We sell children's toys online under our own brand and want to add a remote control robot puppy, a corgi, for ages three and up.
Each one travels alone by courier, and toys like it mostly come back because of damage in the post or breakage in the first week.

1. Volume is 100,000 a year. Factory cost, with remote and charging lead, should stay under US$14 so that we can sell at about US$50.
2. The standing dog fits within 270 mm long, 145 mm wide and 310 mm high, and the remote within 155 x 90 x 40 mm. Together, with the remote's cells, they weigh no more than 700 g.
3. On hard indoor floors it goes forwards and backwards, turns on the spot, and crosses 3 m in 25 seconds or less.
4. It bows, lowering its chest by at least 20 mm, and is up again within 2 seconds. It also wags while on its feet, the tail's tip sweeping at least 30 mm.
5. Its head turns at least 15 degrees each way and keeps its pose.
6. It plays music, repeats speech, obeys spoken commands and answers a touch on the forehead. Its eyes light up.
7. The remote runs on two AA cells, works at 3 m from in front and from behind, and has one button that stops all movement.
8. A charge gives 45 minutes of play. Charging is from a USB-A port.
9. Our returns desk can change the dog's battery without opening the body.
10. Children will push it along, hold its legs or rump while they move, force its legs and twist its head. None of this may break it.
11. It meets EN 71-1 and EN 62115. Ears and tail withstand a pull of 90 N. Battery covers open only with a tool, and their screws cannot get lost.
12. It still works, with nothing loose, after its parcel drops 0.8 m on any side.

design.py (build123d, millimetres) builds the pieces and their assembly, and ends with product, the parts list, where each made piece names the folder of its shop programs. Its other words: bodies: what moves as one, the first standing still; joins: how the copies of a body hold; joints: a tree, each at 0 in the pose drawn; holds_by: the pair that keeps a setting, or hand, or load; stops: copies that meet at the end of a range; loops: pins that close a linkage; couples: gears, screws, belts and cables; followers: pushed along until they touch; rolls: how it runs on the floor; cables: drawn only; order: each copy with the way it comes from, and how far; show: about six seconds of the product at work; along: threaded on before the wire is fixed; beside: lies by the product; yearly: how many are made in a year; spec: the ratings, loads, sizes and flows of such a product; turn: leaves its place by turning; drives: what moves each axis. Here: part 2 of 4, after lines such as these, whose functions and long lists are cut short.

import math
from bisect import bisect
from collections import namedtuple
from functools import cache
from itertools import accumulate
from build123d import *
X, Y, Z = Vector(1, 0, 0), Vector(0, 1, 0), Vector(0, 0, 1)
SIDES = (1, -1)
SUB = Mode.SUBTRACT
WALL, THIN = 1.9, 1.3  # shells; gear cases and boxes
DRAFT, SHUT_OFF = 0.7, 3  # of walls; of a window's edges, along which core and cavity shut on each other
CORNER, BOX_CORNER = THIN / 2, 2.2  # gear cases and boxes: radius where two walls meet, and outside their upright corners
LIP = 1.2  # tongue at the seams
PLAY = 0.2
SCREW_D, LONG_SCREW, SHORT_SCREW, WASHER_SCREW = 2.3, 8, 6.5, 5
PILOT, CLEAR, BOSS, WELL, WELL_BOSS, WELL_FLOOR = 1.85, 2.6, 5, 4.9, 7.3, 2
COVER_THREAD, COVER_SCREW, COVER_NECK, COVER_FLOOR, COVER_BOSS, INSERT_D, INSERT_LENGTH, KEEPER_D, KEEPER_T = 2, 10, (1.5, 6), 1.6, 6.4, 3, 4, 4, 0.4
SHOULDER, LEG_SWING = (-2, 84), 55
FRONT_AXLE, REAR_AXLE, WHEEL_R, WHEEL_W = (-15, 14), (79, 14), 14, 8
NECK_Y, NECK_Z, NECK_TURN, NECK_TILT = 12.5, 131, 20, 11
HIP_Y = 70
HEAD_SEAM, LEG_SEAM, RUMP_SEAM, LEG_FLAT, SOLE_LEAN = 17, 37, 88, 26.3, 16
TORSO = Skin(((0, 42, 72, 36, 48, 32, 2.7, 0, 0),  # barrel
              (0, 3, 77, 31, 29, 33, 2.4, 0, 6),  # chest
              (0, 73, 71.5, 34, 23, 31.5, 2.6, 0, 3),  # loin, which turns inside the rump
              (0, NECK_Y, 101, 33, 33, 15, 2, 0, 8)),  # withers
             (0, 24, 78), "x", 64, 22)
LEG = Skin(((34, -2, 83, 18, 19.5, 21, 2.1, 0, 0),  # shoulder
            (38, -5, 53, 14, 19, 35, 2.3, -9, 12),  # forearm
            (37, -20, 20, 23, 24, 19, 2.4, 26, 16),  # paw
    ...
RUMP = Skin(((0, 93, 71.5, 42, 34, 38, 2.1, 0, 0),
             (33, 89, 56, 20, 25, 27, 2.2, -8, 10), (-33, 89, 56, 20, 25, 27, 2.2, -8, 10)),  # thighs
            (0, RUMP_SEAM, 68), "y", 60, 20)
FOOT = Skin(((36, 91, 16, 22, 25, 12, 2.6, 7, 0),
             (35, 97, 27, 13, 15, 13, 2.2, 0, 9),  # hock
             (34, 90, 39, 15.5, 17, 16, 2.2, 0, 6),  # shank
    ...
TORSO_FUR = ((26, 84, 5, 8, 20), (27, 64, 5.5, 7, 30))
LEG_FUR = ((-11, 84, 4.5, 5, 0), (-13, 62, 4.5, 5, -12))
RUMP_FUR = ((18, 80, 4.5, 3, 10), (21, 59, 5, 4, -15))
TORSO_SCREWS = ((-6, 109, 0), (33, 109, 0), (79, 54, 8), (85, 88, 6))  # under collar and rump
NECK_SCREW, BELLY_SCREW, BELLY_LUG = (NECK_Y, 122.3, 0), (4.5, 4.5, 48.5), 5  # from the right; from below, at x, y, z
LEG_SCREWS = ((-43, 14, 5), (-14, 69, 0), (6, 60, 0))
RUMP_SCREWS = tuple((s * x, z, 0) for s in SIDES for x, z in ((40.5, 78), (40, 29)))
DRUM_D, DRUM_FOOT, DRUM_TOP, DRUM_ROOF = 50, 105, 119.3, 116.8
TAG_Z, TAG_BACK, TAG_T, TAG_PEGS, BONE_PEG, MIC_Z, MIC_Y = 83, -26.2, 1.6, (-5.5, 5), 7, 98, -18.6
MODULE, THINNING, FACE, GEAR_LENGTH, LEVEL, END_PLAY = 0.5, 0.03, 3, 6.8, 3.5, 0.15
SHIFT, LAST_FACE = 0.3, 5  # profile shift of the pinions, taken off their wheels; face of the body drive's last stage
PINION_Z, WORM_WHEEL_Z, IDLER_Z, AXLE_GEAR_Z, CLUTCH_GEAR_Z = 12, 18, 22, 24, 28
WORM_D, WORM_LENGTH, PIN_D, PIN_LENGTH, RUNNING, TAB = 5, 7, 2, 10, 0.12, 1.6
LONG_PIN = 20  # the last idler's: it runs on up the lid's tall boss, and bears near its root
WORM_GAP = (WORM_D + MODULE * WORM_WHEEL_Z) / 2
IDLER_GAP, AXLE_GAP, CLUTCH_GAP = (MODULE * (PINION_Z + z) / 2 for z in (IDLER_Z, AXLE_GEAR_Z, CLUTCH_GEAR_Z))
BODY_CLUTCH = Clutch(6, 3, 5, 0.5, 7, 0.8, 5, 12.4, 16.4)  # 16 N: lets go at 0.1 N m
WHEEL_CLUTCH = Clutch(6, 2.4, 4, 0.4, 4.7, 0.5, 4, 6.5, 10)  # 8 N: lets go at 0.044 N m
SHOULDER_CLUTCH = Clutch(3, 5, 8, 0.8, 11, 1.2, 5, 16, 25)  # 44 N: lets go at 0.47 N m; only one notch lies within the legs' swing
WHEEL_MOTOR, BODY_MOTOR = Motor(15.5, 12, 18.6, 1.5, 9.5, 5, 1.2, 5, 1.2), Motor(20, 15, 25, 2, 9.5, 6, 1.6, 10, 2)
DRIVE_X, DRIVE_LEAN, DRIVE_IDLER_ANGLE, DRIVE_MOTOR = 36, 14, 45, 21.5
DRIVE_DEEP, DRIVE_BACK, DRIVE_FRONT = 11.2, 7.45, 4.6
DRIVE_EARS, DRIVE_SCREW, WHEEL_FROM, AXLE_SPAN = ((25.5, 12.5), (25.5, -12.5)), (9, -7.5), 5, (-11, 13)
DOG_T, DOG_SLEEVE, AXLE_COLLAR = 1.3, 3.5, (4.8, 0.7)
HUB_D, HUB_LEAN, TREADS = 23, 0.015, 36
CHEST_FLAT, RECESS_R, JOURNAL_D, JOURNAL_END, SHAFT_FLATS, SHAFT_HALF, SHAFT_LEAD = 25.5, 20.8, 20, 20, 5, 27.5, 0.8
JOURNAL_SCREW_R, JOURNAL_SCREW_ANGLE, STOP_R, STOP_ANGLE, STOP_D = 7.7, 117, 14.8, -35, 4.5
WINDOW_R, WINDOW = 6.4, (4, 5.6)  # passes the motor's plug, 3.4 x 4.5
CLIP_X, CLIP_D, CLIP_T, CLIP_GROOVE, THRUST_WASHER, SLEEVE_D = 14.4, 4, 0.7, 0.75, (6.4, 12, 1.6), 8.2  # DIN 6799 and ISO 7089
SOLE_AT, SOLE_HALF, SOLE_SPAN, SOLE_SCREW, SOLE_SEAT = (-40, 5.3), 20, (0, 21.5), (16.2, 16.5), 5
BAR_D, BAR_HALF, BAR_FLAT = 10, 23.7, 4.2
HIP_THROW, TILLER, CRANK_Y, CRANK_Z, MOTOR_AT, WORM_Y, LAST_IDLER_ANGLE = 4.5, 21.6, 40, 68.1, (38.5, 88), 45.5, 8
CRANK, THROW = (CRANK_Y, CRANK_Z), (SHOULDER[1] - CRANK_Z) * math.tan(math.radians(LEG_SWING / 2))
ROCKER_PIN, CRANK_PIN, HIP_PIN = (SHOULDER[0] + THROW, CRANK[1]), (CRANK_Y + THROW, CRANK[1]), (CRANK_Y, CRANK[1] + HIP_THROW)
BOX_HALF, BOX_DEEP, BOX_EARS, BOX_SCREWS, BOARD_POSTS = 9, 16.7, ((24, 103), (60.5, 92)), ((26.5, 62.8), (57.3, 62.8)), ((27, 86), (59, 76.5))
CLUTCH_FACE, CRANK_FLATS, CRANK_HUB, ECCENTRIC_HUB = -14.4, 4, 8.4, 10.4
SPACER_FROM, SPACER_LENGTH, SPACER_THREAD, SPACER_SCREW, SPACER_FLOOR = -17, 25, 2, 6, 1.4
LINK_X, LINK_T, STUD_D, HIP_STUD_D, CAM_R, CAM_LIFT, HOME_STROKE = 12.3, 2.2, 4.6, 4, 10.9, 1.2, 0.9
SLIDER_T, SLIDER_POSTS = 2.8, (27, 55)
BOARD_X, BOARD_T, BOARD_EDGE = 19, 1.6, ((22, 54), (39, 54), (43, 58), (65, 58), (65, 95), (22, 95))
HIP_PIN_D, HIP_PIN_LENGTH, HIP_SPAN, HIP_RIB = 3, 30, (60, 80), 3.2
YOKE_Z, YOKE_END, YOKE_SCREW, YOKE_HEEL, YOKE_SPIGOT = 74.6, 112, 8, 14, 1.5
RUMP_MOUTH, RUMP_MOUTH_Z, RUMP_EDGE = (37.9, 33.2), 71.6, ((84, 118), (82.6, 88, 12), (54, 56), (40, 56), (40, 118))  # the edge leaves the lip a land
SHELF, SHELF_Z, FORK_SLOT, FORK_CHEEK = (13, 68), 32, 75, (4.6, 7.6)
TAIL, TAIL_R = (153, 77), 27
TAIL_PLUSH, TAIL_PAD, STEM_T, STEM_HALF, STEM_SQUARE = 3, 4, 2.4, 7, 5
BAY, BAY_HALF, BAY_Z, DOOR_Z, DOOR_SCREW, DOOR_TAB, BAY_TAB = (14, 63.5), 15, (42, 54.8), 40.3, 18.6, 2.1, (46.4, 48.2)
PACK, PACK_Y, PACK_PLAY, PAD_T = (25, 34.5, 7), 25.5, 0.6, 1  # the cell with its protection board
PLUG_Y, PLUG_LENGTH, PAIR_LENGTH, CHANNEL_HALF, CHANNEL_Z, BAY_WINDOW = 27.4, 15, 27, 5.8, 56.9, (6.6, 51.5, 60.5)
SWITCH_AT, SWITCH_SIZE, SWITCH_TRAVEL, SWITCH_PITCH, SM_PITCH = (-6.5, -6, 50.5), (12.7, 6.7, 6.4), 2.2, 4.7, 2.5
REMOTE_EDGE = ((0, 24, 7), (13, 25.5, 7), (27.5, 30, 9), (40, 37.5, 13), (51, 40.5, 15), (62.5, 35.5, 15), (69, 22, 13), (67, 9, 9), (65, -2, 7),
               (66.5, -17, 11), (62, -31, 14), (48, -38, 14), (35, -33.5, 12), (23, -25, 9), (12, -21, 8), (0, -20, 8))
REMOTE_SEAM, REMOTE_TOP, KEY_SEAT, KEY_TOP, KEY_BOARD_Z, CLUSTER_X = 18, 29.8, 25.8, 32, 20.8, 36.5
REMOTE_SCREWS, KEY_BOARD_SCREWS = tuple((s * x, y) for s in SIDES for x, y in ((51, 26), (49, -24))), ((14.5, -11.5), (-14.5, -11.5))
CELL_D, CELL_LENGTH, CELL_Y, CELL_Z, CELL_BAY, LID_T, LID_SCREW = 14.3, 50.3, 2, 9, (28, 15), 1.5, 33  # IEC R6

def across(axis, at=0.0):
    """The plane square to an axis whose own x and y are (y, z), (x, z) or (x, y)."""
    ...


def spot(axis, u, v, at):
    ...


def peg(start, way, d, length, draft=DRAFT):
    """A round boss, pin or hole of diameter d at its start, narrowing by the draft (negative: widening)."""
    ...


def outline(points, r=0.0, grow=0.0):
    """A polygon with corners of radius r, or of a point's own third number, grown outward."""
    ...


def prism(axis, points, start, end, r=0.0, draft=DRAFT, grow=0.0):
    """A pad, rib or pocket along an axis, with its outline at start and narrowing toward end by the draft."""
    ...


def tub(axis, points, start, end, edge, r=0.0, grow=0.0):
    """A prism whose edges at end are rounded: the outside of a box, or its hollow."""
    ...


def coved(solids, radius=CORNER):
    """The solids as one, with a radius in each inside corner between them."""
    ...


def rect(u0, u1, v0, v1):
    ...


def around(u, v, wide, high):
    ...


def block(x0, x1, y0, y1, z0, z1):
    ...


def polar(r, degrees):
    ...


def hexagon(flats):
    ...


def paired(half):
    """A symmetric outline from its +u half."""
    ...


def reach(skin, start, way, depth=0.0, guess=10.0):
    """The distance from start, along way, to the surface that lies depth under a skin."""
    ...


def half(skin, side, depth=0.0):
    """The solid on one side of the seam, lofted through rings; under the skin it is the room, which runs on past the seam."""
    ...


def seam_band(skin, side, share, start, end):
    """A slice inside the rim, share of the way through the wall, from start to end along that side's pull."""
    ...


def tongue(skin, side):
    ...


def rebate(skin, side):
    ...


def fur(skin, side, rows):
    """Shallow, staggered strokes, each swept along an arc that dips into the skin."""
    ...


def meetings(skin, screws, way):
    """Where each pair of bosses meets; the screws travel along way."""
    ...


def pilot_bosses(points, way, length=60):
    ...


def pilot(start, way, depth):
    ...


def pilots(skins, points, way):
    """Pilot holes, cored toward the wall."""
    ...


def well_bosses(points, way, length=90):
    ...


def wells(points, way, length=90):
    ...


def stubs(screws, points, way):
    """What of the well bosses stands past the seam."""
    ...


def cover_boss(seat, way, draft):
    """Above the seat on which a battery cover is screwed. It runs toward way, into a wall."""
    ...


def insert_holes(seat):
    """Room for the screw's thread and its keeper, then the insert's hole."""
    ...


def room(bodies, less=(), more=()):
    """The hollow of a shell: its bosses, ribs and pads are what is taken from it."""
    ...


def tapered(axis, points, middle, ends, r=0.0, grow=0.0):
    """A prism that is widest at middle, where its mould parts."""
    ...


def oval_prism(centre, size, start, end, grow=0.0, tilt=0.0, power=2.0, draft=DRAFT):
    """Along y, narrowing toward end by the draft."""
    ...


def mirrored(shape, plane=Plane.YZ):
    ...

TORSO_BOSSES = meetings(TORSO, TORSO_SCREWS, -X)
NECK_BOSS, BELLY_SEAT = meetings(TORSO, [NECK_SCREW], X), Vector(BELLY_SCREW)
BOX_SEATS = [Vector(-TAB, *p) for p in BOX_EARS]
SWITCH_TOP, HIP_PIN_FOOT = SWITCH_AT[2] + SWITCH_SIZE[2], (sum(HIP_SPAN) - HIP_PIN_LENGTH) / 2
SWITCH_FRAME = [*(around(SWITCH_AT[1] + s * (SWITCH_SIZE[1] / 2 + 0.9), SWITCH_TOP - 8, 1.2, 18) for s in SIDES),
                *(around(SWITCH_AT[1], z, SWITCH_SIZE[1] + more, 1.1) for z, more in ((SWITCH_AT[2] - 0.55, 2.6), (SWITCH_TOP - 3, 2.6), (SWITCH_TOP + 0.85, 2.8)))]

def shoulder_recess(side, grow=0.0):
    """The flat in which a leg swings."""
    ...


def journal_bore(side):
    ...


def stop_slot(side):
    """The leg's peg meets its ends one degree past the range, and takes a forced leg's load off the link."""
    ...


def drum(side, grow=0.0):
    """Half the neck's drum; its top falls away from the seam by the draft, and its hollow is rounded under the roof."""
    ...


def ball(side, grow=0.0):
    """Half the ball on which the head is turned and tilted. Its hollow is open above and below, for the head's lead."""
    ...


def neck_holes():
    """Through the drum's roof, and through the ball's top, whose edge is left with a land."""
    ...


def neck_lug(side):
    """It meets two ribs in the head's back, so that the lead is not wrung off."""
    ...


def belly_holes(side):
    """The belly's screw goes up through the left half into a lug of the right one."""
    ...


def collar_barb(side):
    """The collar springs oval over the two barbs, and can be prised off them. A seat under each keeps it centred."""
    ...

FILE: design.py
def torso_notches(side):
    """Openings that lie on the seam. The windows through the wall widen toward it."""
    start = -3 * side
    cut = lambda points, end, r=0.0: prism("x", points, start, side * end, r)
    window = lambda points, end: prism("x", points, side * end, start, draft=-SHUT_OFF)
    notches = [window(rect(BAY[0] - PLAY / 2, BAY[1] + PLAY / 2, 35, 50), BAY_HALF + PLAY),
               cut(rect(BAY[0] - 2.6, BAY[1] + 2.9, BAY_TAB[0] - 0.25, BAY_TAB[1] + 0.25), 10.5),  # deeper behind, for the gate on the box's tab
               cut(rect(BAY[1] - 1, BAY[1] + 2.8, BAY_Z[0] + 0.2, BAY_Z[0] + 2.2), 5.5),
               window(rect(86, 100, YOKE_Z - 7.35, YOKE_Z + 5.85), 9.5),
               peg((0, HIP_Y, HIP_PIN_FOOT - 0.1), Z, HIP_PIN_D + 0.1, HIP_PIN_LENGTH + 0.2, 0),
               peg((0, MIC_Y, MIC_Z), Y, 6.2, 2.9, 0), peg((0, -26, MIC_Z), Y, 2.6, 13, 0),
               *(peg((0, -28, TAG_Z + dz), Y, 3.1, 6, 0) for dz in TAG_PEGS)]
    if side < 0:
        x, y, z = SWITCH_AT
        notches += [cut(around(y, z + SWITCH_SIZE[2] / 2, SWITCH_SIZE[1] + 0.6, SWITCH_SIZE[2] + 0.6), SWITCH_SIZE[0] / 2 - x + 0.1),
                    window(rect(y - 1.8, y + 1.8, 40, z + 1), SWITCH_TRAVEL / 2 + 2.7 - x), cut(rect(y - 2, y + 2, SWITCH_TOP - 1, SWITCH_TOP + 3), SWITCH_PITCH + 1.1 - x)]
    return notches


def belly_lug():
    y, z = BELLY_SEAT.Y, BELLY_SEAT.Z + 0.05
    return prism("x", rect(y - BOSS / 2, y + BOSS / 2, z, z + BELLY_LUG), BELLY_SEAT.X + BOSS / 2, -40, draft=-0.55)


def torso_half(side):
    """The left half has the rebate and the screws' wells; the right one the tongue, and it carries the gearbox."""
    rib = lambda points, start=0.0: prism("x", points, side * start, side * 40, draft=-0.55)
    fittings = [shoulder_recess(side, WALL), peg((side * JOURNAL_END, *SHOULDER), X * side, JOURNAL_D + 3.2, 8, -DRAFT),
                rib(rect(BAY[0] - 3.9, BAY[0] - PLAY, 36, BAY_TAB[1] + 1.6)), rib(rect(BAY[1] + PLAY, BAY[1] + 4.1, 36, BAY_TAB[1] + 1.6)),  # hold the battery box
                *(rib(rect(HIP_Y - 4, HIP_Y + 4, *span)) for span in ((HIP_SPAN[0] - HIP_RIB, HIP_SPAN[0]), (HIP_SPAN[1], HIP_SPAN[1] + HIP_RIB))),  # bear the hip pin
                *(rib(rect(HIP_Y - 0.6, HIP_Y + 0.6, *span)) for span in ((36, HIP_SPAN[0] - 1), (HIP_SPAN[1] + 1, 108))),  # tie those ribs to belly and back
                *(rib(rect(-26, MIC_Y + 4.1, MIC_Z + v - 0.6, MIC_Z + v + 0.6)) for v in (-3.5, 0, 3.5)), rib(around(MIC_Y + 3.3, MIC_Z, 1.4, 6.6))]  # hold the microphone
    if side > 0:
        fittings += [*well_bosses(TORSO_BOSSES, -X), *pilot_bosses(NECK_BOSS, X), rib(around(SWITCH_AT[1], SWITCH_AT[2] - 2, 1.4, 12)),
                     prism("x", rect(BELLY_SEAT.Y - WELL_BOSS / 2, BELLY_SEAT.Y + WELL_BOSS / 2, 36, BELLY_SEAT.Z - 0.07), 0, 25, draft=-0.55)]
    else:
        fittings += [*pilot_bosses(TORSO_BOSSES + BOX_SEATS, -X), *well_bosses(NECK_BOSS, X), *map(rib, SWITCH_FRAME), *(rib(rect(y - 0.6, y + 0.6, z, DRUM_FOOT + 5), 4) for y, z in BOX_EARS)]
    neck = peg((0, NECK_Y, DRUM_FOOT - 1), Z, DRUM_D + 2, 20, 0)
    with BuildPart() as torso:
        add([coved([half(TORSO, side), drum(side)], WALL / 2), ball(side), neck_lug(side), collar_barb(side)], clean=False)
        if side < 0:
            add(tongue(TORSO, side).cut(neck), clean=False)
        add(room([half(TORSO, side, WALL)], fittings, [drum(side, -WALL), ball(side, -WALL), *neck_holes()]), mode=SUB, clean=False)
        if side > 0:
            add(rebate(TORSO, side).cut(peg((0, NECK_Y, DRUM_FOOT), Z, DRUM_D + 1.4, 20, 0)), mode=SUB, clean=False)
            add(stubs(TORSO_SCREWS, TORSO_BOSSES, -X), clean=False)
            add([*wells(TORSO_BOSSES, -X), pilot(NECK_BOSS[0], X, 11)], mode=SUB, clean=False)
        else:
            add(belly_lug() & half(TORSO, side, WALL / 2).fuse(block(0, 20, -20, 20, 40, 60)), clean=False)
            add([*pilots([TORSO], TORSO_BOSSES + BOX_SEATS, -X), *wells(NECK_BOSS, X)], mode=SUB, clean=False)
        add([shoulder_recess(side), journal_bore(side), stop_slot(side), *torso_notches(side), *belly_holes(side), *fur(TORSO, side, TORSO_FUR)], mode=SUB, clean=False)
    return torso.part


def make_left_torso():
    return torso_half(1)


def make_right_torso():
    return torso_half(-1)


BAY_OUTLINE = rect(-BAY_HALF, BAY_HALF, *BAY)
SOCKET_END, PAD_TOP, DOOR_SEAT = PLUG_Y + PAIR_LENGTH, BAY_Z[0] + PACK[2] + PAD_T, Vector(0, DOOR_SCREW, BAY_Z[0] + 2.3)


def channel(grow):
    """A shallow nest for the mated plugs. They drop out of it on their slack leads, and are parted outside the dog."""
    return tub("z", rect(-CHANNEL_HALF, CHANNEL_HALF, PLUG_Y - 0.4, SOCKET_END + 0.4), BAY_Z[1] - THIN - 0.6, CHANNEL_Z + grow, CORNER + grow, 0.8, grow)


def bay_notches():
    """For the door's tab, and the window that passes the plug of the lead to the board."""
    return [block(-5.3, 5.3, BAY[1] - 1.6, BAY[1] + 1, BAY_Z[0] - 1, BAY_Z[0] + 2.3), prism("z", rect(BAY_WINDOW[0] + 1, BAY_HALF + 2, *BAY_WINDOW[1:]), PAD_TOP, CHANNEL_Z, draft=-SHUT_OFF)]


def make_battery_box():
    rib = lambda points: prism("z", points, BAY_Z[0] - 1, BAY_Z[1], draft=-DRAFT)
    front, back = PACK_Y - PACK_PLAY, PACK_Y + PACK[1] + PACK_PLAY
    with BuildPart() as box:
        add(coved([tub("z", BAY_OUTLINE, *BAY_Z, CORNER + THIN, BOX_CORNER), channel(THIN)]))
        add(block(-10, 10, BAY[0] - 2.3, BAY[1] + 2.3, *BAY_TAB))
        fittings = [cover_boss(DOOR_SEAT, -90, -DRAFT), rib(rect(-7.5, -2.6, front - 1.2, front)), rib(rect(11.8, 16, front - 1.2, front)), *(rib(rect(s * 5.9, s * 7.1, back, BAY[1])) for s in SIDES)]
        add(room([tub("z", BAY_OUTLINE, BAY_Z[0] - 0.5, BAY_Z[1] - THIN, CORNER, BOX_CORNER, -THIN + 0.1)], fittings, [channel(0)]), mode=SUB)
        add([*insert_holes(DOOR_SEAT), *bay_notches()], mode=SUB)
    return box.part


def make_battery_pad():
    """It keeps the pack from rattling and from the plug, and gives when the pack swells."""
    with BuildPart() as pad:
        with BuildSketch():
            RectangleRounded(PACK[0] - 1, PACK[1] - 1, 3)
        extrude(amount=PAD_T)
    return pad.part


def make_battery_door():
    top, seat = BAY_Z[0] - 0.05, DOOR_SEAT
    with BuildPart() as door:
        add(prism("z", BAY_OUTLINE, top, DOOR_Z, 1.5, 8))
        add(peg(seat, -Z, WELL_BOSS - 0.7, 2.4, 0))
        add(prism("x", ((BAY[1] - 1.2, top), (BAY[1], top), (BAY[1], top + 0.6), (BAY[1] + DOOR_TAB, top + 0.6), (BAY[1] + DOOR_TAB, top + 1.7), (BAY[1] - 1.2, top + 1.7)), -5, 5, draft=0))
        add([peg(seat - Z * COVER_FLOOR, -Z, WELL - 0.3, 4, 0), peg(seat, -Z, COVER_THREAD + 0.3, 2, 0)], mode=SUB)
    return door.part


# ---------------------------------------------------------------- front legs
LEG_BOSSES = meetings(LEG, LEG_SCREWS, X)
SOLE = Plane((LEG_SEAM, *SOLE_AT), x_dir=X, z_dir=(0, *polar(1, 90 + SOLE_LEAN)))
SOLE_BOW = SOLE_HALF * math.tan(math.radians(SHUT_OFF))  # the paw's opening widens toward the seam
WHEEL_SLOT = ((-12.6, 11.3), (0, 11, 0), (12.6, 11.3), (12.6, 41.1), (0, 41.8, 0), (-5, 41.5), (-12.6, 37.6))
BAR_AT = SOLE.from_local_coords((0, SOLE_SCREW[1], SOLE_SEAT + BAR_FLAT))


def drive_plane(side):
    return Plane((side * DRIVE_X, *FRONT_AXLE), x_dir=(0, *polar(1, 90 - DRIVE_LEAN)), z_dir=X * side)


DRIVE_SEATS = [drive_plane(1).from_local_coords((*p, -TAB)) for p in DRIVE_EARS]


def sole_outline(bow):
    return paired(((0, SOLE_SPAN[0] - bow, 0), (SOLE_HALF, SOLE_SPAN[0], 9), (SOLE_HALF, SOLE_SPAN[1], 1), (0, SOLE_SPAN[1] + bow, 0)))


def paw_openings():
    return [SOLE * prism("z", sole_outline(SOLE_BOW), -2, SOLE_SEAT - 0.1, draft=0, grow=PLAY), SOLE * prism("z", WHEEL_SLOT, -2, 12, 1, 0)]


def sole_pilot():
    return SOLE * pilot((*SOLE_SCREW, SOLE_SEAT), Z, 7)


@cache
def make_left_outer_leg():
    lug = SOLE * prism("x", rect(SOLE_SCREW[1] - 2.3, SOLE_SCREW[1] + 2.3, SOLE_SEAT, SOLE_SEAT + 7), SOLE_SCREW[0] - 2.6, 30, draft=-0.55)
    with BuildPart() as leg:
        add([half(LEG, 1), tongue(LEG, 1)], clean=False)
        add(room([half(LEG, 1, WALL)], [*pilot_bosses(LEG_BOSSES, X), lug]), mode=SUB, clean=False)
        add([*paw_openings(), sole_pilot(), *pilots([LEG], LEG_BOSSES, X), *fur(LEG, 1, LEG_FUR)], mode=SUB, clean=False)
    return leg.part


JOURNAL_SEATS = [Vector(JOURNAL_END - PLAY, *SHOULDER) + (0, *polar(s * JOURNAL_SCREW_R, JOURNAL_SCREW_ANGLE)) for s in SIDES]


WINDOW_ANGLE = JOURNAL_SCREW_ANGLE - 90


def bar_hole():
    return peg((5, BAR_AT.Y, BAR_AT.Z), X, BAR_D + 0.5, 16)


def inner_leg_holes():
    """For the shoulder shaft, the motor's plug and the screws."""
    socket = prism("x", [(SHOULDER[0] + u, SHOULDER[1] + v) for u, v in hexagon(SHAFT_FLATS - 0.09)], SHAFT_HALF, JOURNAL_END - 1, draft=-0.55)  # grips at its floor, which stops the shaft
    mouth = peg((JOURNAL_END - 1, *SHOULDER), X, SHAFT_FLATS + 2.2, 2.2, 30)
    window = Pos(0, *SHOULDER) * Rot(WINDOW_ANGLE, 0, 0) * prism("x", around(WINDOW_R, 0, *WINDOW), JOURNAL_END, JOURNAL_END + 9.7, 1.2, 0.55)
    return [socket, mouth, window, *wells(LEG_BOSSES, X, 30), *(pilot(p, X, WASHER_SCREW + 0.8) for p in JOURNAL_SEATS)]


@cache
def make_left_inner_leg():
    """Two washer-head screws in the end of its journal keep it on the torso."""
    wall, end = Vector(LEG_FLAT + 0.6, *SHOULDER), Vector(JOURNAL_END - PLAY, *SHOULDER)
    stop = Vector(CHEST_FLAT - WALL - 0.3, *SHOULDER) + (0, *polar(STOP_R, STOP_ANGLE))
    with BuildPart() as leg:
        add(half(LEG, -1), clean=False)
        fittings = [*well_bosses(LEG_BOSSES, X), *pilot_bosses(DRIVE_SEATS, -X), peg((SHAFT_HALF + 2, *SHOULDER), -X, 8.2, 10, -DRAFT)]
        add(room([half(LEG, -1, WALL)], fittings), mode=SUB, clean=False)
        add(rebate(LEG, -1), mode=SUB, clean=False)
        journal = peg(wall, -X, JOURNAL_D, wall.X - end.X).cut(peg(end - X, X, JOURNAL_D - 2.6, wall.X - end.X + 1))
        web = Pos(0, *SHOULDER) * Rot(JOURNAL_SCREW_ANGLE, 0, 0) * prism("x", around(0, 0, JOURNAL_D - 1.7, 4.3), wall.X, end.X)
        add([*stubs(LEG_SCREWS, LEG_BOSSES, X), journal, peg(wall, -X, 8.4, wall.X - end.X), web, peg(stop, X, STOP_D - 0.05, LEG_FLAT + 1.5 - stop.X, -DRAFT)], clean=False)
        add([peg(stop + X * 1.4, X, STOP_D - 2.8, 6, -DRAFT), *paw_openings(), bar_hole(), *inner_leg_holes(), *(pilot(p, -X, 6.2) for p in DRIVE_SEATS)], mode=SUB, clean=False)
    return leg.part


def make_right_outer_leg():
    return mirrored(make_left_outer_leg())


def make_right_inner_leg():
    return mirrored(make_left_inner_leg())


def make_sole():
    seats = [Vector(s * SOLE_SCREW[0], SOLE_SCREW[1], SOLE_SEAT) for s in SIDES]
    with BuildPart() as sole:
        add(prism("z", sole_outline(SOLE_BOW - 0.3), 0, WALL, draft=0))
        add([peg(p, -Z, WELL_BOSS - 0.5, SOLE_SEAT - 1, -DRAFT) for p in seats])
        add([prism("z", WHEEL_SLOT, -1, 3, 1, 0), *wells(seats, Z, 6)], mode=SUB)
    return sole.part


def make_crossbar():
    screw = LEG_SEAM - SOLE_SCREW[0]
    with BuildPart() as bar:
        with BuildSketch():
            Polygon(*paired(((BAR_HALF + 1, 0), (BAR_HALF, BAR_D / 2 - 0.5), (BAR_HALF - 0.5, BAR_D / 2), (11, BAR_D / 2), (11, BAR_D / 2 + 0.9), (8.5, BAR_D / 2))), align=None)
        revolve(axis=Axis.X)
        add([prism("z", around(s * screw, 0, 8, BAR_D), -BAR_D, -BAR_FLAT, draft=0) for s in SIDES], mode=SUB)
        add([prism("z", around(x, 0, 10.4, 5.4), -7, 2.4, 1.5) for x in (-11.8, 0, 11.8)], mode=SUB)  # cored from below
        add([pilot((s * screw, 0, -BAR_FLAT), Z, 7) for s in SIDES], mode=SUB)
    return bar.part


def hex_bar(flats, length):
    with BuildPart() as bar:
        with BuildSketch():
            RegularPolygon(flats / 2, 6, major_radius=False)
        extrude(amount=length)
    return bar.part


def make_shoulder_shaft():
    """The same at both ends: a lead-in, and a groove for the clip that holds the clutch."""
    r = SHAFT_FLATS / 2
    end = ((r - 0.3, SHAFT_HALF), (r + 0.5, SHAFT_HALF - SHAFT_LEAD), (r + 0.5, CLIP_X + CLIP_GROOVE), (CLIP_D / 2, CLIP_X + CLIP_GROOVE), (CLIP_D / 2, CLIP_X), (r + 0.5, CLIP_X))
    with BuildPart() as shaft:
        with BuildSketch():
            RegularPolygon(r, 6, major_radius=False)
        extrude(amount=SHAFT_HALF, both=True)
        with BuildSketch(Plane.XZ):
            Polygon((0, SHAFT_HALF), *end, *((u, -v) for u, v in end[::-1]), (0, -SHAFT_HALF), align=None)
        revolve(axis=Axis.Z, mode=Mode.INTERSECT)
    return shaft.part


# ---------------------------------------------------------------- rump, rear fork, tail
RUMP_BOSSES = meetings(RUMP, RUMP_SCREWS, -Y)
YOKE_BOSSES = [Vector(s * YOKE_SCREW, YOKE_END, YOKE_Z) for s in SIDES]
TAIL_ROOT = RUMP_SEAM + reach(RUMP, (0, RUMP_SEAM, TAIL[1]), Y, WALL, 35) - TAIL_PAD  # the flat inside the rump on which the tail's screw bears


def haunches(build):
    """The same solid of the rump and of both hind feet."""
    foot = build(FOOT)
    return [build(RUMP), foot, foot.mirror(Plane.YZ)]


def rump_band(side, share, start, end):
    return room(haunches(lambda skin: seam_band(skin, side, share, start, end)))


def rump_mouth():
    return oval_prism((0, RUMP_MOUTH_Z), RUMP_MOUTH, RUMP_SEAM - 1, 50, 0.2, power=2.5)


def rump_edge():
    return prism("x", RUMP_EDGE, -60, 60, draft=0)


def fork_slot():
    """The fork's neck slides into the shelf, and its head over it."""
    return [prism("y", rect(-5.25, 5.25, SHELF_Z - 1, SHELF_Z + 4), FORK_SLOT, RUMP_SEAM + 2, draft=-SHUT_OFF), prism("y", rect(-9, 9, SHELF_Z + 2.4, SHELF_Z + 10), RUMP_SEAM + 2, FORK_SLOT - 2, draft=0.55)]


def fork_rails():
    """On the shelf, to both sides of the fork's head; the mouth takes off their tops."""
    return prism("y", rect(-SHELF[0] + 0.4, SHELF[0] - 0.4, SHELF_Z + 1, SHELF_Z + 13), RUMP_SEAM, FORK_SLOT - 2, draft=SHUT_OFF)


def make_rump_front():
    shelf = prism("y", rect(-SHELF[0], SHELF[0], SHELF_Z, SHELF_Z + 3.1), RUMP_SEAM, SHELF[1], draft=0.55)
    holes = pilots([RUMP, FOOT], [p for p in RUMP_BOSSES if p.X > 0], -Y)
    with BuildPart() as rump:
        add([*haunches(lambda skin: half(skin, -1)), rump_band(-1, 0.53, -LIP, 0), shelf, fork_rails()], clean=False)
        add(room(haunches(lambda skin: half(skin, -1, WALL)), pilot_bosses(RUMP_BOSSES, -Y, 30)), mode=SUB, clean=False)
        add([rump_mouth(), rump_edge(), *fork_slot(), *holes, *(hole.mirror(Plane.YZ) for hole in holes)], mode=SUB, clean=False)
    return rump.part


def tail_slot():
    return prism("y", around(0, TAIL[1], STEM_SQUARE + 0.35, STEM_SQUARE + 0.35), TAIL_ROOT - 0.5, TAIL_ROOT + TAIL_PAD + 3, draft=0.55)


def make_rump_back():
    """The yoke's bosses stand in two sockets, and its heels on two pads above and below them."""
    pad = prism("y", around(0, TAIL[1], STEM_SQUARE + 6, STEM_SQUARE + 3.4), TAIL_ROOT, TAIL_ROOT + TAIL_PAD + 2, draft=-1)
    heels = [prism("y", around(0, YOKE_Z + s * (YOKE_HEEL - 2), 2.4, 4.4), YOKE_END, YOKE_END + 18, draft=-0.55) for s in SIDES]
    mouths = [p - Y * YOKE_SPIGOT for p in YOKE_BOSSES]
    with BuildPart() as rump:
        add(haunches(lambda skin: half(skin, 1)), clean=False)
        add(room(haunches(lambda skin: half(skin, 1, WALL)), [*well_bosses(RUMP_BOSSES + mouths, -Y, 45), pad, *heels]), mode=SUB, clean=False)
        add(rump_band(1, 0.47, -1, LIP + PLAY).cut(rump_band(1, 1.1, -2, 3)), mode=SUB, clean=False)
        add([*wells(RUMP_BOSSES + YOKE_BOSSES, -Y, 45), *(peg(p, -Y, BOSS + 0.1, YOKE_SPIGOT + 1, -4) for p in YOKE_BOSSES), tail_slot()], mode=SUB, clean=False)
        add(fur(RUMP, 1, [(s * u, v, s * pitch, count, s * slant) for s in SIDES for u, v, pitch, count, slant in RUMP_FUR]), mode=SUB, clean=False)
    return rump.part

def make_hip_yoke():
    """Behind the torso its web widens to two heels, which take the rear wheel's moment off the screws."""
    low, high = HIP_SPAN[0] + PLAY, HIP_SPAN[1] - PLAY
    plate = ((3, HIP_Y - 4), (3, YOKE_END - 12), (YOKE_SCREW + 1, YOKE_END - 7), (YOKE_SCREW + 1, YOKE_END - 2), (-YOKE_SCREW - 1, YOKE_END - 2), (-YOKE_SCREW - 1, YOKE_END - 7), (-3, YOKE_END - 12),
             (-3, HIP_Y + 6), (-TILLER - 3.5, HIP_Y + 3.8), (-TILLER - 3.5, HIP_Y - 3.8))
    web = ((HIP_Y - 1, -6), (YOKE_END - 14, -6), (YOKE_END - 4, -YOKE_HEEL), (YOKE_END + 1, -YOKE_HEEL), (YOKE_END + 1, YOKE_HEEL), (YOKE_END - 4, YOKE_HEEL), (YOKE_END - 14, 4.5), (HIP_Y - 1, 4.5))
    with BuildPart() as yoke:
        add(prism("z", plate, YOKE_Z - 1.3, YOKE_Z + 1.3, 1, 0))
        add([peg((0, HIP_Y, YOKE_Z), Z, 6.8, high - YOKE_Z), peg((0, HIP_Y, YOKE_Z), -Z, 6.8, YOKE_Z - low)])
        blade = room([prism("z", rect(-1.2, 1.2, HIP_Y, YOKE_END + 0.12), YOKE_Z, YOKE_Z + s * (YOKE_HEEL + 1), draft=0.55) for s in SIDES])
        add(blade & prism("x", [(y, YOKE_Z + v) for y, v in web], -2, 2, draft=0))
        add([peg(p, -Y, BOSS, 8.5, 0) for p in YOKE_BOSSES])
        add([peg((0, HIP_Y, YOKE_Z), way, HIP_PIN_D + PLAY, 16, -0.55) for way in (Z, -Z)], mode=SUB)
        add([prism("z", rect(-TILLER - 6, -TILLER + 2.5, HIP_Y - 1.5, HIP_Y + 1.5), YOKE_Z - 2, YOKE_Z + 2, 1.4, 0), *(pilot(p, -Y, 7) for p in YOKE_BOSSES)], mode=SUB)
    return yoke.part


def fork_gap():
    """Room for the wheel, and the pocket that cores the head."""
    y, z = REAR_AXLE
    return prism("z", around(0, y, 2 * FORK_CHEEK[0] + 0.9, 30), -20, z + WHEEL_R + 1.2, draft=0.55).fuse(prism("z", around(0, y + 2.4, 6.8, 9), z, SHELF_Z + 2.9, 1))


def make_rear_fork():
    y, z = REAR_AXLE
    with BuildPart() as fork:
        cheek = ((y - 5, z - 5, 4.9), (y + 5, z - 5, 4.9), (y + 6.5, SHELF_Z - 1, 0), (y - 6.5, SHELF_Z - 1, 0))
        add(tapered("x", cheek, 0, (-FORK_CHEEK[1], FORK_CHEEK[1])))
        for s in SIDES:  # each cheek is sunk inside a rim, round the axle's boss and a gusset
            floor = s * (FORK_CHEEK[1] - 0.8)
            gusset = prism("y", ((floor, z + 2), (s * 10, SHELF_Z - 2), (floor, SHELF_Z - 2)), y - 0.7, y + 0.7, draft=0)
            add(prism("x", cheek, floor, s * 9, draft=0, grow=-1.3).cut(peg((0, y, z), X * s, 4.6, 10, 0)), mode=SUB)
            add(gusset)
        add(tapered("x", rect(y - 9.5, RUMP_SEAM - PLAY, SHELF_Z - 2.8, SHELF_Z - 0.05), 0, (-11, 11)))
        add(tapered("x", rect(FORK_SLOT + 0.1, RUMP_SEAM - PLAY, SHELF_Z - 1, SHELF_Z + 3), 0, (-5.1, 5.1)))
        add(tapered("x", rect(FORK_SLOT + 0.1, RUMP_SEAM - PLAY, SHELF_Z + 2.7, SHELF_Z + 4.5), 0, (-8.6, 8.6)))
        add([fork_gap(), peg((-10, y, z), X, PIN_D + RUNNING, 20, 0)], mode=SUB)
    return fork.part


def make_tail_half():
    with BuildPart() as tail:
        Sphere(TAIL_R, arc_size1=0, align=None)
        Sphere(TAIL_R - TAIL_PLUSH, mode=SUB)
    return tail.part


def make_tail_filling():
    with BuildPart() as filling:
        Sphere(TAIL_R - TAIL_PLUSH)
        add(block(-TAIL_R, -8, -8, 8, -STEM_T / 2, STEM_T / 2), mode=SUB)
    return filling.part


def make_tail_stem():
    """A flat blade, sewn into the ball, on a square that is screwed into the rump. It runs along y from the rump's inside."""
    neck, h = TAIL_PAD + WALL + 0.35, STEM_SQUARE / 2
    with BuildPart() as stem:
        with BuildSketch():
            add(Face(outline(paired(((STEM_HALF, neck), (STEM_HALF, neck + 16.5, 3))))))
            with Locations((-3, neck + 11.5), (3, neck + 11.5)):
                Circle(1.3, mode=SUB)  # the thread passes through
        extrude(amount=STEM_T / 2, both=True)
        add(tapered("z", rect(-h, h, 0, neck + 1), 0, (-h, h)))
        add(pilot((0, 0, 0), Y, WASHER_SCREW + 0.7), mode=SUB)
    return stem.part


# ---------------------------------------------------------------- gears
LEAD = math.pi * MODULE
GEAR_TOP = [FACE / 2 - LEVEL * k for k in range(4)]  # the train steps down one level at each stage
LAST_LENGTH, AXLE_FOOT = GEAR_LENGTH + LAST_FACE - FACE, GEAR_TOP[1] - GEAR_LENGTH
COLLAR_AT = AXLE_FOOT + FACE + WHEEL_CLUTCH.fitted  # on the front axle


def teeth(count, shift=0.0):
    """Involute teeth of 20 degrees, one of them on +x."""
    pitch, out = MODULE * count / 2, MODULE * shift
    base, root, tip = pitch * math.cos(math.radians(20)), pitch + out - 1.25 * MODULE, pitch + out + MODULE
    involute = lambda r: math.sqrt((r / base) ** 2 - 1) - math.acos(base / r)
    wide = lambda r: math.degrees((LEAD / 2 + 2 * out * math.tan(math.radians(20)) - THINNING) / (2 * pitch) + involute(pitch) - involute(max(r, base)))
    start, edges = max(base, root), []
    for k in range(count):
        at = lambda r, hand, k=k: polar(r, 360 * k / count + hand * wide(r))
        flank = [start, (start + tip) / 2 - 0.1, tip]
        edges += [Edge.make_line(at(root, -1), at(start, -1))] if start > root else []
        edges += [Edge.make_three_point_arc(*(at(r, -1) for r in flank)), Edge.make_line(at(tip, -1), at(tip, 1)), Edge.make_three_point_arc(*(at(r, 1) for r in flank[::-1]))]
        edges += [Edge.make_line(at(start, 1), at(root, 1))] if start > root else []
        edges.append(Edge.make_line(at(root, 1), at(root, -1, k + 1)))
    return Face(Wire(edges))


def cluster_gear(count, shift, length=GEAR_LENGTH):
    with BuildPart() as gear:
        extrude(teeth(count, shift), FACE, dir=-Z)
        extrude(teeth(PINION_Z, SHIFT), length, dir=-Z)
        add(peg(Z, -Z, PIN_D + RUNNING, length + 2, 0), mode=SUB)
    return gear.part


def make_worm_wheel():
    return cluster_gear(WORM_WHEEL_Z, 0)


def make_idler_gear():
    return cluster_gear(IDLER_Z, -SHIFT)


def make_last_idler():
    return cluster_gear(IDLER_Z, -SHIFT, LAST_LENGTH)


def clutch_ridges(clutch, z, grow=0.0):
    """Radial ridges with flanks of 45 degrees, standing up from z."""
    ridge = prism("x", paired(((0.45 + clutch.rise + 2 * grow, z - 0.2), (0.25 + grow, z + clutch.rise + grow))), clutch.inner - grow, clutch.outer + grow, draft=0)
    return [ridge.rotate(Axis.Z, 360 * k / clutch.ridges) for k in range(clutch.ridges)]


def coil(clutch):
    with BuildPart() as spring:
        with BuildSketch():
            Circle(clutch.spring / 2)
            Circle(clutch.spring / 2 - clutch.wire, mode=SUB)
        extrude(amount=clutch.fitted)
    return spring.part


def make_clutch_spring():
    return coil(BODY_CLUTCH)


def make_wheel_spring():
    return coil(WHEEL_CLUTCH)


def make_shoulder_spring():
    return coil(SHOULDER_CLUTCH)


def make_axle_gear():
    """It turns freely on the wheel clutch, and rides out of its ridges when the dog is pushed along."""
    with BuildPart() as gear:
        extrude(teeth(AXLE_GEAR_Z, -SHIFT), FACE, dir=Z)
        add([peg(-Z, Z, DOG_SLEEVE + PLAY, FACE + 2, 0), peg(-Z, Z, 2 * WHEEL_CLUTCH.outer + 0.7, DOG_T + 1, 0), *clutch_ridges(WHEEL_CLUTCH, DOG_T, 0.04)], mode=SUB)
    return gear.part


def make_wheel_clutch():
    """Pressed over the axle's knurl until its sleeve meets the collar, which sets the spring's length."""
    with BuildPart() as dog:
        add([peg((0, 0, 0), Z, 2 * WHEEL_CLUTCH.outer + 0.4, DOG_T, 0), peg(Z * DOG_T, Z, DOG_SLEEVE, COLLAR_AT - AXLE_FOOT - DOG_T, 0.55), *clutch_ridges(WHEEL_CLUTCH, DOG_T)])
        add([peg(-Z, Z, PIN_D - 0.06, 12, 0), peg(Z * (COLLAR_AT - AXLE_FOOT), -Z, PIN_D + 0.3, 0.4, 30)], mode=SUB)
    return dog.part


def make_clutch_gear():
    """It turns freely on the shaft and drives the eccentric through ridges that ride out under overload."""
    with BuildPart() as gear:
        extrude(teeth(CLUTCH_GEAR_Z, -SHIFT), LAST_FACE, dir=Z)
        add([peg(-Z, Z, CRANK_FLATS * 2 / math.sqrt(3) + RUNNING, LAST_FACE + 2, 0), *clutch_ridges(BODY_CLUTCH, 0, 0.04)], mode=SUB)
    return gear.part


def worm(bore):
    """One right-handed start; the groove crosses +x at z = 0, the middle."""
    root, tip, slope = WORM_D / 2 - 1.25 * MODULE, WORM_D / 2 + MODULE, math.tan(math.radians(20))
    wide = lambda r: LEAD / 4 + THINNING + (r - WORM_D / 2) * slope
    section = Face(Plane.XZ * outline([(root, -wide(root)), (tip + 0.1, -wide(tip + 0.1)), (tip + 0.1, wide(tip + 0.1)), (root, wide(root))]))
    groove = Solid.sweep(section, Edge.make_helix(LEAD, LEAD, WORM_D / 2), is_frenet=True)
    with BuildPart() as body:
        Cylinder(tip, WORM_LENGTH)
        for turn in range(-3, 3):
            add(Pos(0, 0, turn * LEAD) * groove, mode=SUB, clean=False)
        add(peg(-Z * WORM_LENGTH, Z, bore - 0.04, 2 * WORM_LENGTH, 0), mode=SUB, clean=False)
    return body.part


def make_wheel_worm():
    return worm(WHEEL_MOTOR.shaft)


def make_body_worm():
    return worm(BODY_MOTOR.shaft)


def step_from(point, distance, degrees):
    return tuple(a + b for a, b in zip(point, polar(distance, degrees)))


def bearing_to(a, b):
    return math.degrees(math.atan2(b[1] - a[1], b[0] - a[0]))


def meshed(centres, counts, toward_worm):
    """How each gear of a train is turned, so that its teeth stand in the gaps of the pinion before."""
    turns = [toward_worm]
    for a, b, count in zip(centres, centres[1:], counts):
        way = bearing_to(a, b)
        turns.append(way + 180 - (180 - PINION_Z * (way - turns[-1])) / count)
    return turns


DRIVE_IDLER = polar(AXLE_GAP, DRIVE_IDLER_ANGLE)
DRIVE_TRAIN = [(DRIVE_IDLER[0] + math.sqrt(IDLER_GAP ** 2 - (WORM_GAP - DRIVE_IDLER[1]) ** 2), WORM_GAP), DRIVE_IDLER, (0, 0)]
WORM_WHEEL_AT, LAST_IDLER = (WORM_Y, MOTOR_AT[1] - WORM_GAP), step_from(CRANK, CLUTCH_GAP, LAST_IDLER_ANGLE)
FIRST_IDLER = step_from(LAST_IDLER, IDLER_GAP, bearing_to(LAST_IDLER, WORM_WHEEL_AT) - math.degrees(math.acos(math.dist(LAST_IDLER, WORM_WHEEL_AT) / (2 * IDLER_GAP))))
BODY_TRAIN = [WORM_WHEEL_AT, FIRST_IDLER, LAST_IDLER, CRANK]
PIN_OVER = (PIN_LENGTH - GEAR_LENGTH) / 2


# ---------------------------------------------------------------- gear cases
def tab(point, way):
    """The outline of a mounting tab round point, which runs toward way."""
    c, s = polar(1, way)
    return [(point[0] + u * c - v * s, point[1] + u * s + v * c, r) for u, v, r in ((-2.8, -2.8, 2.7), (5.5, -2.8, 0), (5.5, 2.8, 0), (-2.8, 2.8, 2.7))]


def hollows(axis, side, chambers, wall=THIN):
    return [tub(axis, points, side * (start - 0.5), side * (depth - wall), CORNER + THIN - wall, grow=-wall) for points, depth, start in chambers]


def case_half(axis, side, chambers, ears, fittings, cuts, posts=()):
    """A tub on one side of the motor's axis. chambers: (outline, depth, depth where it starts); ears: the tabs that mount it."""
    ways = (-90, 90) if axis == "z" else (-90, -138)
    with BuildPart() as case:
        add(coved([tub(axis, points, side * start, side * depth, CORNER + THIN) for points, depth, start in chambers]))
        add([*(prism(axis, tab(p, way), 0, side * TAB, draft=0) for p, way in zip(ears, ways)), *posts])
        add(room(hollows(axis, side, chambers), fittings), mode=SUB)
        add([*cuts, *(peg(spot(axis, *p, -3), across(axis).z_dir, CLEAR, 6, 0) for p in ears)], mode=SUB)
    return case.part


def pin_seats(axis, side, centres):
    """The bosses between which the cluster gears run, and the holes for their pins."""
    way = across(axis).z_dir * side
    faces = [spot(axis, *p, top + END_PLAY if side > 0 else top - length - END_PLAY) for p, top, length in zip(centres, GEAR_TOP, (GEAR_LENGTH, GEAR_LENGTH, LAST_LENGTH))]
    return [peg(p, way, 3.9, 14, -0.55) for p in faces], [peg(p - way, way, PIN_D + 0.04, PIN_OVER - END_PLAY + 1.05, 0) for p in faces]


def side_bosses(axis, side, centres):
    """What of the upper half's bosses stands past the parting."""
    return [peg(spot(axis, *p, top + END_PLAY), across(axis).z_dir, 3.9, -top - END_PLAY, -0.55) for p, top in zip(centres, GEAR_TOP) if side > 0 > top + END_PLAY]


def motor_notches(motor, face, way):
    """The motor lies by its two bosses in the walls; its leads leave beside the rear one."""
    tail, beside = face - way * motor.length, way.cross(X if abs(way.Y) > 0.5 else Z)
    return [peg(face - way * 0.5, way, motor.nose + 0.15, 2.6, 0), peg(tail + way * 0.5, -way, motor.tail + 0.15, 2.6, 0),
            *(peg(tail + way * 0.5 + beside * (s * (motor.d + motor.tail) / 4), -way, 1.8, 2.6, 0) for s in SIDES)]


DRIVE_GEARS = ((-8.4, -9.3, 8.3), (DRIVE_MOTOR - 0.1, -9.3, BOX_CORNER), (DRIVE_MOTOR - 0.1, 14.2, 5.5), (1.5, 14.2, 8), (-8.4, 5, 8))
DRIVE_WELL = ((-8.2, -8.6, 8), (5, -8.6, 8), (14.1, 1.5, 6), (14.1, 14, 7.5), (1.6, 14, 7.8), (-8.2, 4.9, 7.8))
DRIVE_CRADLE = tuple((*p, BOX_CORNER) for p in rect(DRIVE_MOTOR - 0.12 - THIN, DRIVE_MOTOR + WHEEL_MOTOR.length + 0.15 + THIN, -9.25, 9.25))
DRIVE_NOTCHES = motor_notches(WHEEL_MOTOR, Vector(DRIVE_MOTOR, 0, 0), -X)


def drive_chambers(side):
    return [(DRIVE_GEARS, DRIVE_FRONT, 0), (DRIVE_CRADLE, DRIVE_BACK, 0)] if side > 0 else [(DRIVE_GEARS, DRIVE_BACK + 0.3, 0), (DRIVE_CRADLE, DRIVE_BACK, 0), (DRIVE_WELL, DRIVE_DEEP, DRIVE_BACK - 2)]


@cache
def make_left_drive_case():
    bosses, holes = pin_seats("z", -1, DRIVE_TRAIN[:2])
    seat, foot = Vector(*DRIVE_SCREW, 0), Vector(0, 0, AXLE_FOOT - END_PLAY)
    cuts = [*holes, *DRIVE_NOTCHES, pilot(seat, -Z, 6.6), peg(foot + Z, -Z, PIN_D + RUNNING, 5, 0)]
    return case_half("z", -1, drive_chambers(-1), DRIVE_EARS, [*bosses, peg(seat + Z, -Z, BOSS - 0.4, 14, -0.55), peg(foot, -Z, 4.4, 4, 0)], cuts, [peg(seat, -Z, BOSS - 0.2, DRIVE_BACK)])


@cache
def make_left_drive_lid():
    bosses, holes = pin_seats("z", 1, DRIVE_TRAIN[:2])
    seat, foot = Vector(*DRIVE_SCREW, 0), Vector(0, 0, COLLAR_AT + AXLE_COLLAR[1] + END_PLAY)
    fittings = [*bosses, peg(seat - Z, Z, WELL_BOSS - 0.3, 6, -0.55), peg(foot, Z, 4.4, 8, -0.55)]
    lid = case_half("z", 1, drive_chambers(1), DRIVE_EARS, fittings, DRIVE_NOTCHES, [peg(seat, Z, WELL_BOSS, DRIVE_FRONT)])
    with BuildPart() as case:
        add([lid, *side_bosses("z", 1, DRIVE_TRAIN[:2])])
        add([*holes, *wells([seat], -Z, 5), peg(foot - Z, Z, PIN_D + RUNNING, 9, 0)], mode=SUB)
    return case.part


def make_right_drive_case():
    return mirrored(make_left_drive_case(), Plane.XZ)


def make_right_drive_lid():
    return mirrored(make_left_drive_lid(), Plane.XZ)


BOX_GEARS = ((22, 58.5, 3), (61.5, 58.5, 3), (61.5, 84, 5), (53, 93.3, 5), (MOTOR_AT[0] + 0.1, 93.3, BOX_CORNER), (MOTOR_AT[0] + 0.1, 77.4, 1), (22, 77.4, BOX_CORNER))
BOX_CRADLE = tuple((*p, BOX_CORNER) for p in around(MOTOR_AT[0] - BODY_MOTOR.length / 2, MOTOR_AT[1], BODY_MOTOR.length + 0.26 + 2 * THIN, BODY_MOTOR.d + 0.4 + 2 * THIN))
BOX_NOTCHES = motor_notches(BODY_MOTOR, Vector(0, *MOTOR_AT), Y)
BOX_BOSSES = [Vector(0, *p) for p in BOX_SCREWS]
SLIDER_X = (-TILLER + SLIDER_T / 2, -TILLER - SLIDER_T / 2)
ECCENTRIC_FACE = SLIDER_X[0] + PLAY + 2
HOME_AT, HOME_SIZE, HOME_PEGS = (CRANK_Y, CRANK_Z + CAM_R + CAM_LIFT + 0.7), (3, 8.6, 4.8), 2.5


def box_chambers(side):
    return [(BOX_GEARS, BOX_HALF if side > 0 else BOX_DEEP, 0), (BOX_CRADLE, BOX_HALF, 0)]


def make_gearbox_case():
    bosses, holes = pin_seats("x", -1, BODY_TRAIN[:3])
    seats = [Vector(SLIDER_X[1] - PLAY, y, CRANK[1]) for y in SLIDER_POSTS]
    posts = [post for p in seats for post in (peg(p, X, STUD_D, SLIDER_T + 1, 0), peg((SLIDER_X[0] + 0.1, p.Y, p.Z), X, STUD_D + 1.8, 6, -DRAFT))]
    posts.append(peg((ECCENTRIC_FACE + END_PLAY, *CRANK), X, ECCENTRIC_HUB + 2.8, 3.6, -DRAFT))
    cuts = [*holes, *BOX_NOTCHES, *(pilot(p, -X, 9) for p in BOX_BOSSES), *(peg(p - X * BOX_DEEP, X, 3.2, BOX_DEEP - 9 - THIN) for p in BOX_BOSSES), *(pilot(p, X, 6.5) for p in seats), peg((ECCENTRIC_FACE, *CRANK), X, ECCENTRIC_HUB + PLAY + 0.05, 6, 0.55)]
    fittings = [*bosses, *(peg(p + X, -X, BOSS + 1.4, BOX_DEEP + 1, -0.55) for p in BOX_BOSSES), peg((CLUTCH_FACE - 0.3, *CRANK), -X, ECCENTRIC_HUB + 2.4, 2, 0)]
    return case_half("x", -1, box_chambers(-1), BOX_EARS, fittings, cuts, posts)


def make_gearbox_lid():
    bosses, holes = pin_seats("x", 1, BODY_TRAIN[:3])
    seats, mouth = [Vector(BOARD_X, *p) for p in BOARD_POSTS], Vector(GEAR_TOP[2] + END_PLAY, *LAST_IDLER)
    deep = LONG_PIN - LAST_LENGTH - PIN_OVER - END_PLAY + 0.25
    holes += [peg(mouth + X * deep, -X, PIN_D + 0.04, deep, -0.55), peg(mouth, X, PIN_D + 0.7, 0.7, 30)]  # the long pin bears at its hole's floor, and has a lead-in
    posts = [*(peg(p, -X, BOSS, BOARD_X, -DRAFT) for p in seats), *(peg((BOX_HALF - 0.5, HOME_AT[0] + s * HOME_PEGS, HOME_AT[1] + 3.5), X, 1.44, 3.3, 0) for s in SIDES)]
    fittings = [*bosses, *(peg(p - X, X, WELL_BOSS, 11, -0.55) for p in BOX_BOSSES), peg((BOX_HALF - 3, *CRANK), X, CRANK_HUB + 2.8, 3, 0)]
    lid = case_half("x", 1, box_chambers(1), BOX_EARS, fittings, [*BOX_NOTCHES, *(pilot(p, -X, 9) for p in seats), peg((5, *CRANK), X, CRANK_HUB + PLAY, 5, 0)], posts)
    with BuildPart() as case:
        add([lid, *side_bosses("x", 1, BODY_TRAIN[:3])])
        add([*holes, *wells(BOX_BOSSES, -X, 9)], mode=SUB)
    return case.part


# ---------------------------------------------------------------- cranks and links; each lies with z along the dog's x
SPACER_TO = SPACER_FROM + SPACER_LENGTH
STUD_END = LINK_X + LINK_T + PLAY
SPRING_SEAT, ROCKER_FACE, ROCKER_SEAT = CLUTCH_FACE + LAST_FACE + BODY_CLUTCH.fitted, LINK_X - 0.1, THRUST_WASHER[2] - CLIP_X + SHOULDER_CLUTCH.fitted


def spacer_seat(end, way):
    """The socket for one end of the crank's shaft, and the counterbore for the screw that holds it there against the clutch's spring."""
    return [prism("z", hexagon(CRANK_FLATS + 0.04), end, 0, draft=-0.55), peg(Z * end, way, SPACER_THREAD + PLAY, 3, 0), peg(Z * end + way * SPACER_FLOOR, way, 4.3, 3, 0)]


def make_crank():
    """Its disc has the lobe that presses the home switch in the standing pose."""
    with BuildPart() as crank:
        with BuildSketch(Plane.XY.offset(BOX_HALF + 0.3)):
            Circle(CAM_R)
            with Locations((0, CAM_R + CAM_LIFT - 6)):
                Circle(6)
        extrude(amount=LINK_X - BOX_HALF - 0.4)
        add([peg(Z * (BOX_HALF + 0.3), -Z, CRANK_HUB, BOX_HALF + 0.3 - SPRING_SEAT, 0.55), peg((THROW, 0, LINK_X - 1), Z, STUD_D, STUD_END - LINK_X + 1, 0)])
        add([*spacer_seat(SPACER_TO, Z), pilot((THROW, 0, STUD_END), -Z, 6)], mode=SUB)
    return crank.part


def make_eccentric():
    flange = SLIDER_X[0] + PLAY
    with BuildPart() as eccentric:
        add([peg(Z * flange, Z, 2 * HIP_THROW + HIP_STUD_D + 1, ECCENTRIC_FACE - flange, 0), peg(Z * ECCENTRIC_FACE, Z, ECCENTRIC_HUB, CLUTCH_FACE - ECCENTRIC_FACE, 0.55)])
        add([peg((0, HIP_THROW, flange), -Z, HIP_STUD_D, SLIDER_T + PLAY, 0), *(r.rotate(Axis.Z, CLUTCH_TURN) for r in clutch_ridges(BODY_CLUTCH, CLUTCH_FACE))])
        add(spacer_seat(SPACER_FROM, -Z), mode=SUB)
    return eccentric.part


def make_link():
    length = CRANK_PIN[0] - ROCKER_PIN[0]
    with BuildPart() as link:
        with BuildSketch():
            with Locations((length / 2, 0)):
                Rectangle(length, 5)
            with Locations((0, 0), (length, 0)):
                Circle(STUD_D / 2 + 2)
                Circle((STUD_D + PLAY) / 2, mode=SUB)
        extrude(amount=LINK_T)
    return link.part


def make_rocker():
    """It is free on the shoulder clutch and drives it through ridges, so that forced legs slip even with the crank on dead centre."""
    pin = Vector(ROCKER_PIN) - Vector(SHOULDER)
    with BuildPart() as rocker:
        with BuildSketch(Plane.XY.offset(BOX_HALF + 0.3)):
            Circle(SHOULDER_CLUTCH.outer + 0.4)
            with Locations(pin):
                Circle(3.6)
            with Locations(pin / 2):
                Rectangle(pin.length, 7, rotation=bearing_to(SHOULDER, ROCKER_PIN))
        extrude(amount=ROCKER_FACE - BOX_HALF - 0.3)
        add([peg(Z * ROCKER_SEAT, Z, SHOULDER_CLUTCH.spring + 0.6, BOX_HALF + 0.3 - ROCKER_SEAT, -DRAFT), peg(pin + Z * (LINK_X - 1), Z, STUD_D, STUD_END - LINK_X + 1, 0)])
        add(clutch_ridges(SHOULDER_CLUTCH, ROCKER_FACE))
        add([peg(Z * LINK_X, -Z, SLEEVE_D + PLAY, LINK_X, 0.55), pilot(pin + Z * STUD_END, -Z, 6)], mode=SUB)
    return rocker.part


def make_shoulder_clutch():
    """Keyed on the shaft. After a slip the crank's next turn carries the legs to their stop, and the ridges drop in again."""
    with BuildPart() as dog:
        add([peg(Z * CLIP_X, -Z, 2 * SHOULDER_CLUTCH.outer + 2, CLIP_X - ROCKER_FACE, 0), peg(Z * ROCKER_FACE, -Z, SLEEVE_D, ROCKER_FACE, 0.55)])
        add([prism("z", hexagon(SHAFT_FLATS + 0.04), CLIP_X, -1, draft=-0.55), *clutch_ridges(SHOULDER_CLUTCH, ROCKER_FACE, 0.04)], mode=SUB)
    return dog.part


def make_hip_slider():
    """It runs on two posts; the eccentric works in its upright slot, and its pin in the yoke's fork."""
    slot, end = HIP_STUD_D + PLAY, HIP_Y - CRANK_Y
    with BuildPart() as slider:
        with BuildSketch():
            first = SLIDER_POSTS[0] - CRANK_Y - HIP_THROW - 4.2
            add(Face(outline(rect(first, end + 2, -4.2, 4.2), 2)))
            SlotCenterToCenter(2 * HIP_THROW, slot + 4.4, 90)
            SlotCenterToCenter(2 * HIP_THROW + 0.4, slot, 90, mode=SUB)
            with Locations(*((y - CRANK_Y, 0) for y in SLIDER_POSTS)):
                SlotCenterToCenter(2 * HIP_THROW + 0.2, STUD_D + PLAY, mode=SUB)
        extrude(amount=SLIDER_T / 2, both=True)
        add(peg((end, 2, 0), Y, SLIDER_T - 0.02, YOKE_Z - CRANK[1], 0))
    return slider.part


BODY_TURNS = meshed(BODY_TRAIN, (IDLER_Z, IDLER_Z, CLUTCH_GEAR_Z), 90)
CLUTCH_TURN = BODY_TURNS[-1]


def on_board(points):
    return [(y - BOARD_EDGE[0][0], z - BOARD_EDGE[0][1]) for y, z in points]


def make_main_board():
    with BuildPart() as board:
        with BuildSketch():
            Polygon(*on_board(BOARD_EDGE), align=None)
            with Locations(*on_board(BOARD_POSTS)):
                Circle(CLEAR / 2, mode=SUB)
        extrude(amount=BOARD_T)
    return board.part


# ---------------------------------------------------------------- wheels
def make_wheel_hub():
    r, w, lean = HUB_D / 2, WHEEL_W / 2, WHEEL_W * HUB_LEAN / 2
    with BuildPart() as hub:
        with BuildSketch(Plane.XZ) as section:
            Polygon((0, -w), (2.3, -w), (2.3 + 2 * lean, w - 1.6), (r - 1.4 - 2 * lean, w - 1.6), (r - 1.4, -w), (r + 2 * lean, -w), (r, w), (r - 1.3, w), (r - 1.6, w - 0.4), (3, w - 0.2), (2.6, w), (0, w), align=None)
            fillet([v for v in section.vertices() if abs(v.Y - (w - 1.6)) < 0.01], CORNER)
        revolve(axis=Axis.Z)
        add([peg(-Z * 5, Z, PIN_D - 0.03, 10, 0), peg(-Z * w, Z, PIN_D + 0.4, 0.5, 30)], mode=SUB)  # on the axle's knurl
    return hub.part


def treaded(*section):
    with BuildPart() as tyre:
        with BuildSketch(Plane.XZ):
            add(Face(outline(section)))
        revolve(axis=Axis.Z)
        with PolarLocations(WHEEL_R, TREADS, 180 / TREADS):
            Box(0.8, 0.9, WHEEL_W, mode=SUB)
    return tyre.part


def make_tyre():
    bore, w = HUB_D / 2 * 0.98, WHEEL_W / 2  # stretched over the hub
    return treaded((bore, -w), (WHEEL_R, -w, 1.6), (WHEEL_R, w, 1.6), (bore, w))


def make_rear_tyre():
    """Hard and slippery, so that it skids sideways when the front wheels turn the dog."""
    bore, w = HUB_D / 2 - 0.04, WHEEL_W / 2
    return treaded((bore + WHEEL_W * HUB_LEAN, -w), (WHEEL_R - 0.06, -w, 1.6), (WHEEL_R, 0), (WHEEL_R - 0.06, w, 1.6), (bore, w))


def pin(d, length, lead=0.2):
    with BuildPart() as rod:
        Cylinder(d / 2, length, align=(Align.CENTER, Align.CENTER, Align.MIN))
        chamfer(rod.edges().filter_by(GeomType.CIRCLE), lead)
    return rod.part


def make_front_axle():  # knurled under the clutch, and under the hub, which is pressed on flush with its end
    with BuildPart() as axle:
        add([pin(PIN_D, AXLE_SPAN[1] - AXLE_SPAN[0]), peg(Z * (COLLAR_AT - AXLE_SPAN[0]), Z, *AXLE_COLLAR, 0)])
    return axle.part


def make_rear_axle():  # knurled under the hub
    return pin(PIN_D, 2 * FORK_CHEEK[1])


# ---------------------------------------------------------------- remote
REMOTE_BOSSES = [Vector(*p, REMOTE_SEAM) for p in REMOTE_SCREWS]
KEY_BOARD_TOP = KEY_BOARD_Z + BOARD_T
KEY_BOARD_SEATS = [Vector(*p, KEY_BOARD_TOP) for p in KEY_BOARD_SCREWS]
KEY_PLACES = [*(("Arrow", s * CLUSTER_X, 90 * k) for s in SIDES for k in range(4)), *(("Half", s * CLUSTER_X, 180 * k) for s in SIDES for k in range(2)),
              ("Shield", 0, 0), ("Paw", 0, 0), ("Leaf", 0, 0), ("Other leaf", 0, 0)]
IR_Y = REMOTE_EDGE[0][1] - 2.6
CELL_BAY_OUTLINE = around(0, CELL_Y, 2 * CELL_BAY[0], 2 * CELL_BAY[1])
LID_END = -CELL_BAY[0] - 5
LID_OUTLINE = rect(LID_END, LID_SCREW + 4, CELL_Y - CELL_BAY[1] - 0.4, CELL_Y + CELL_BAY[1] + 0.4)
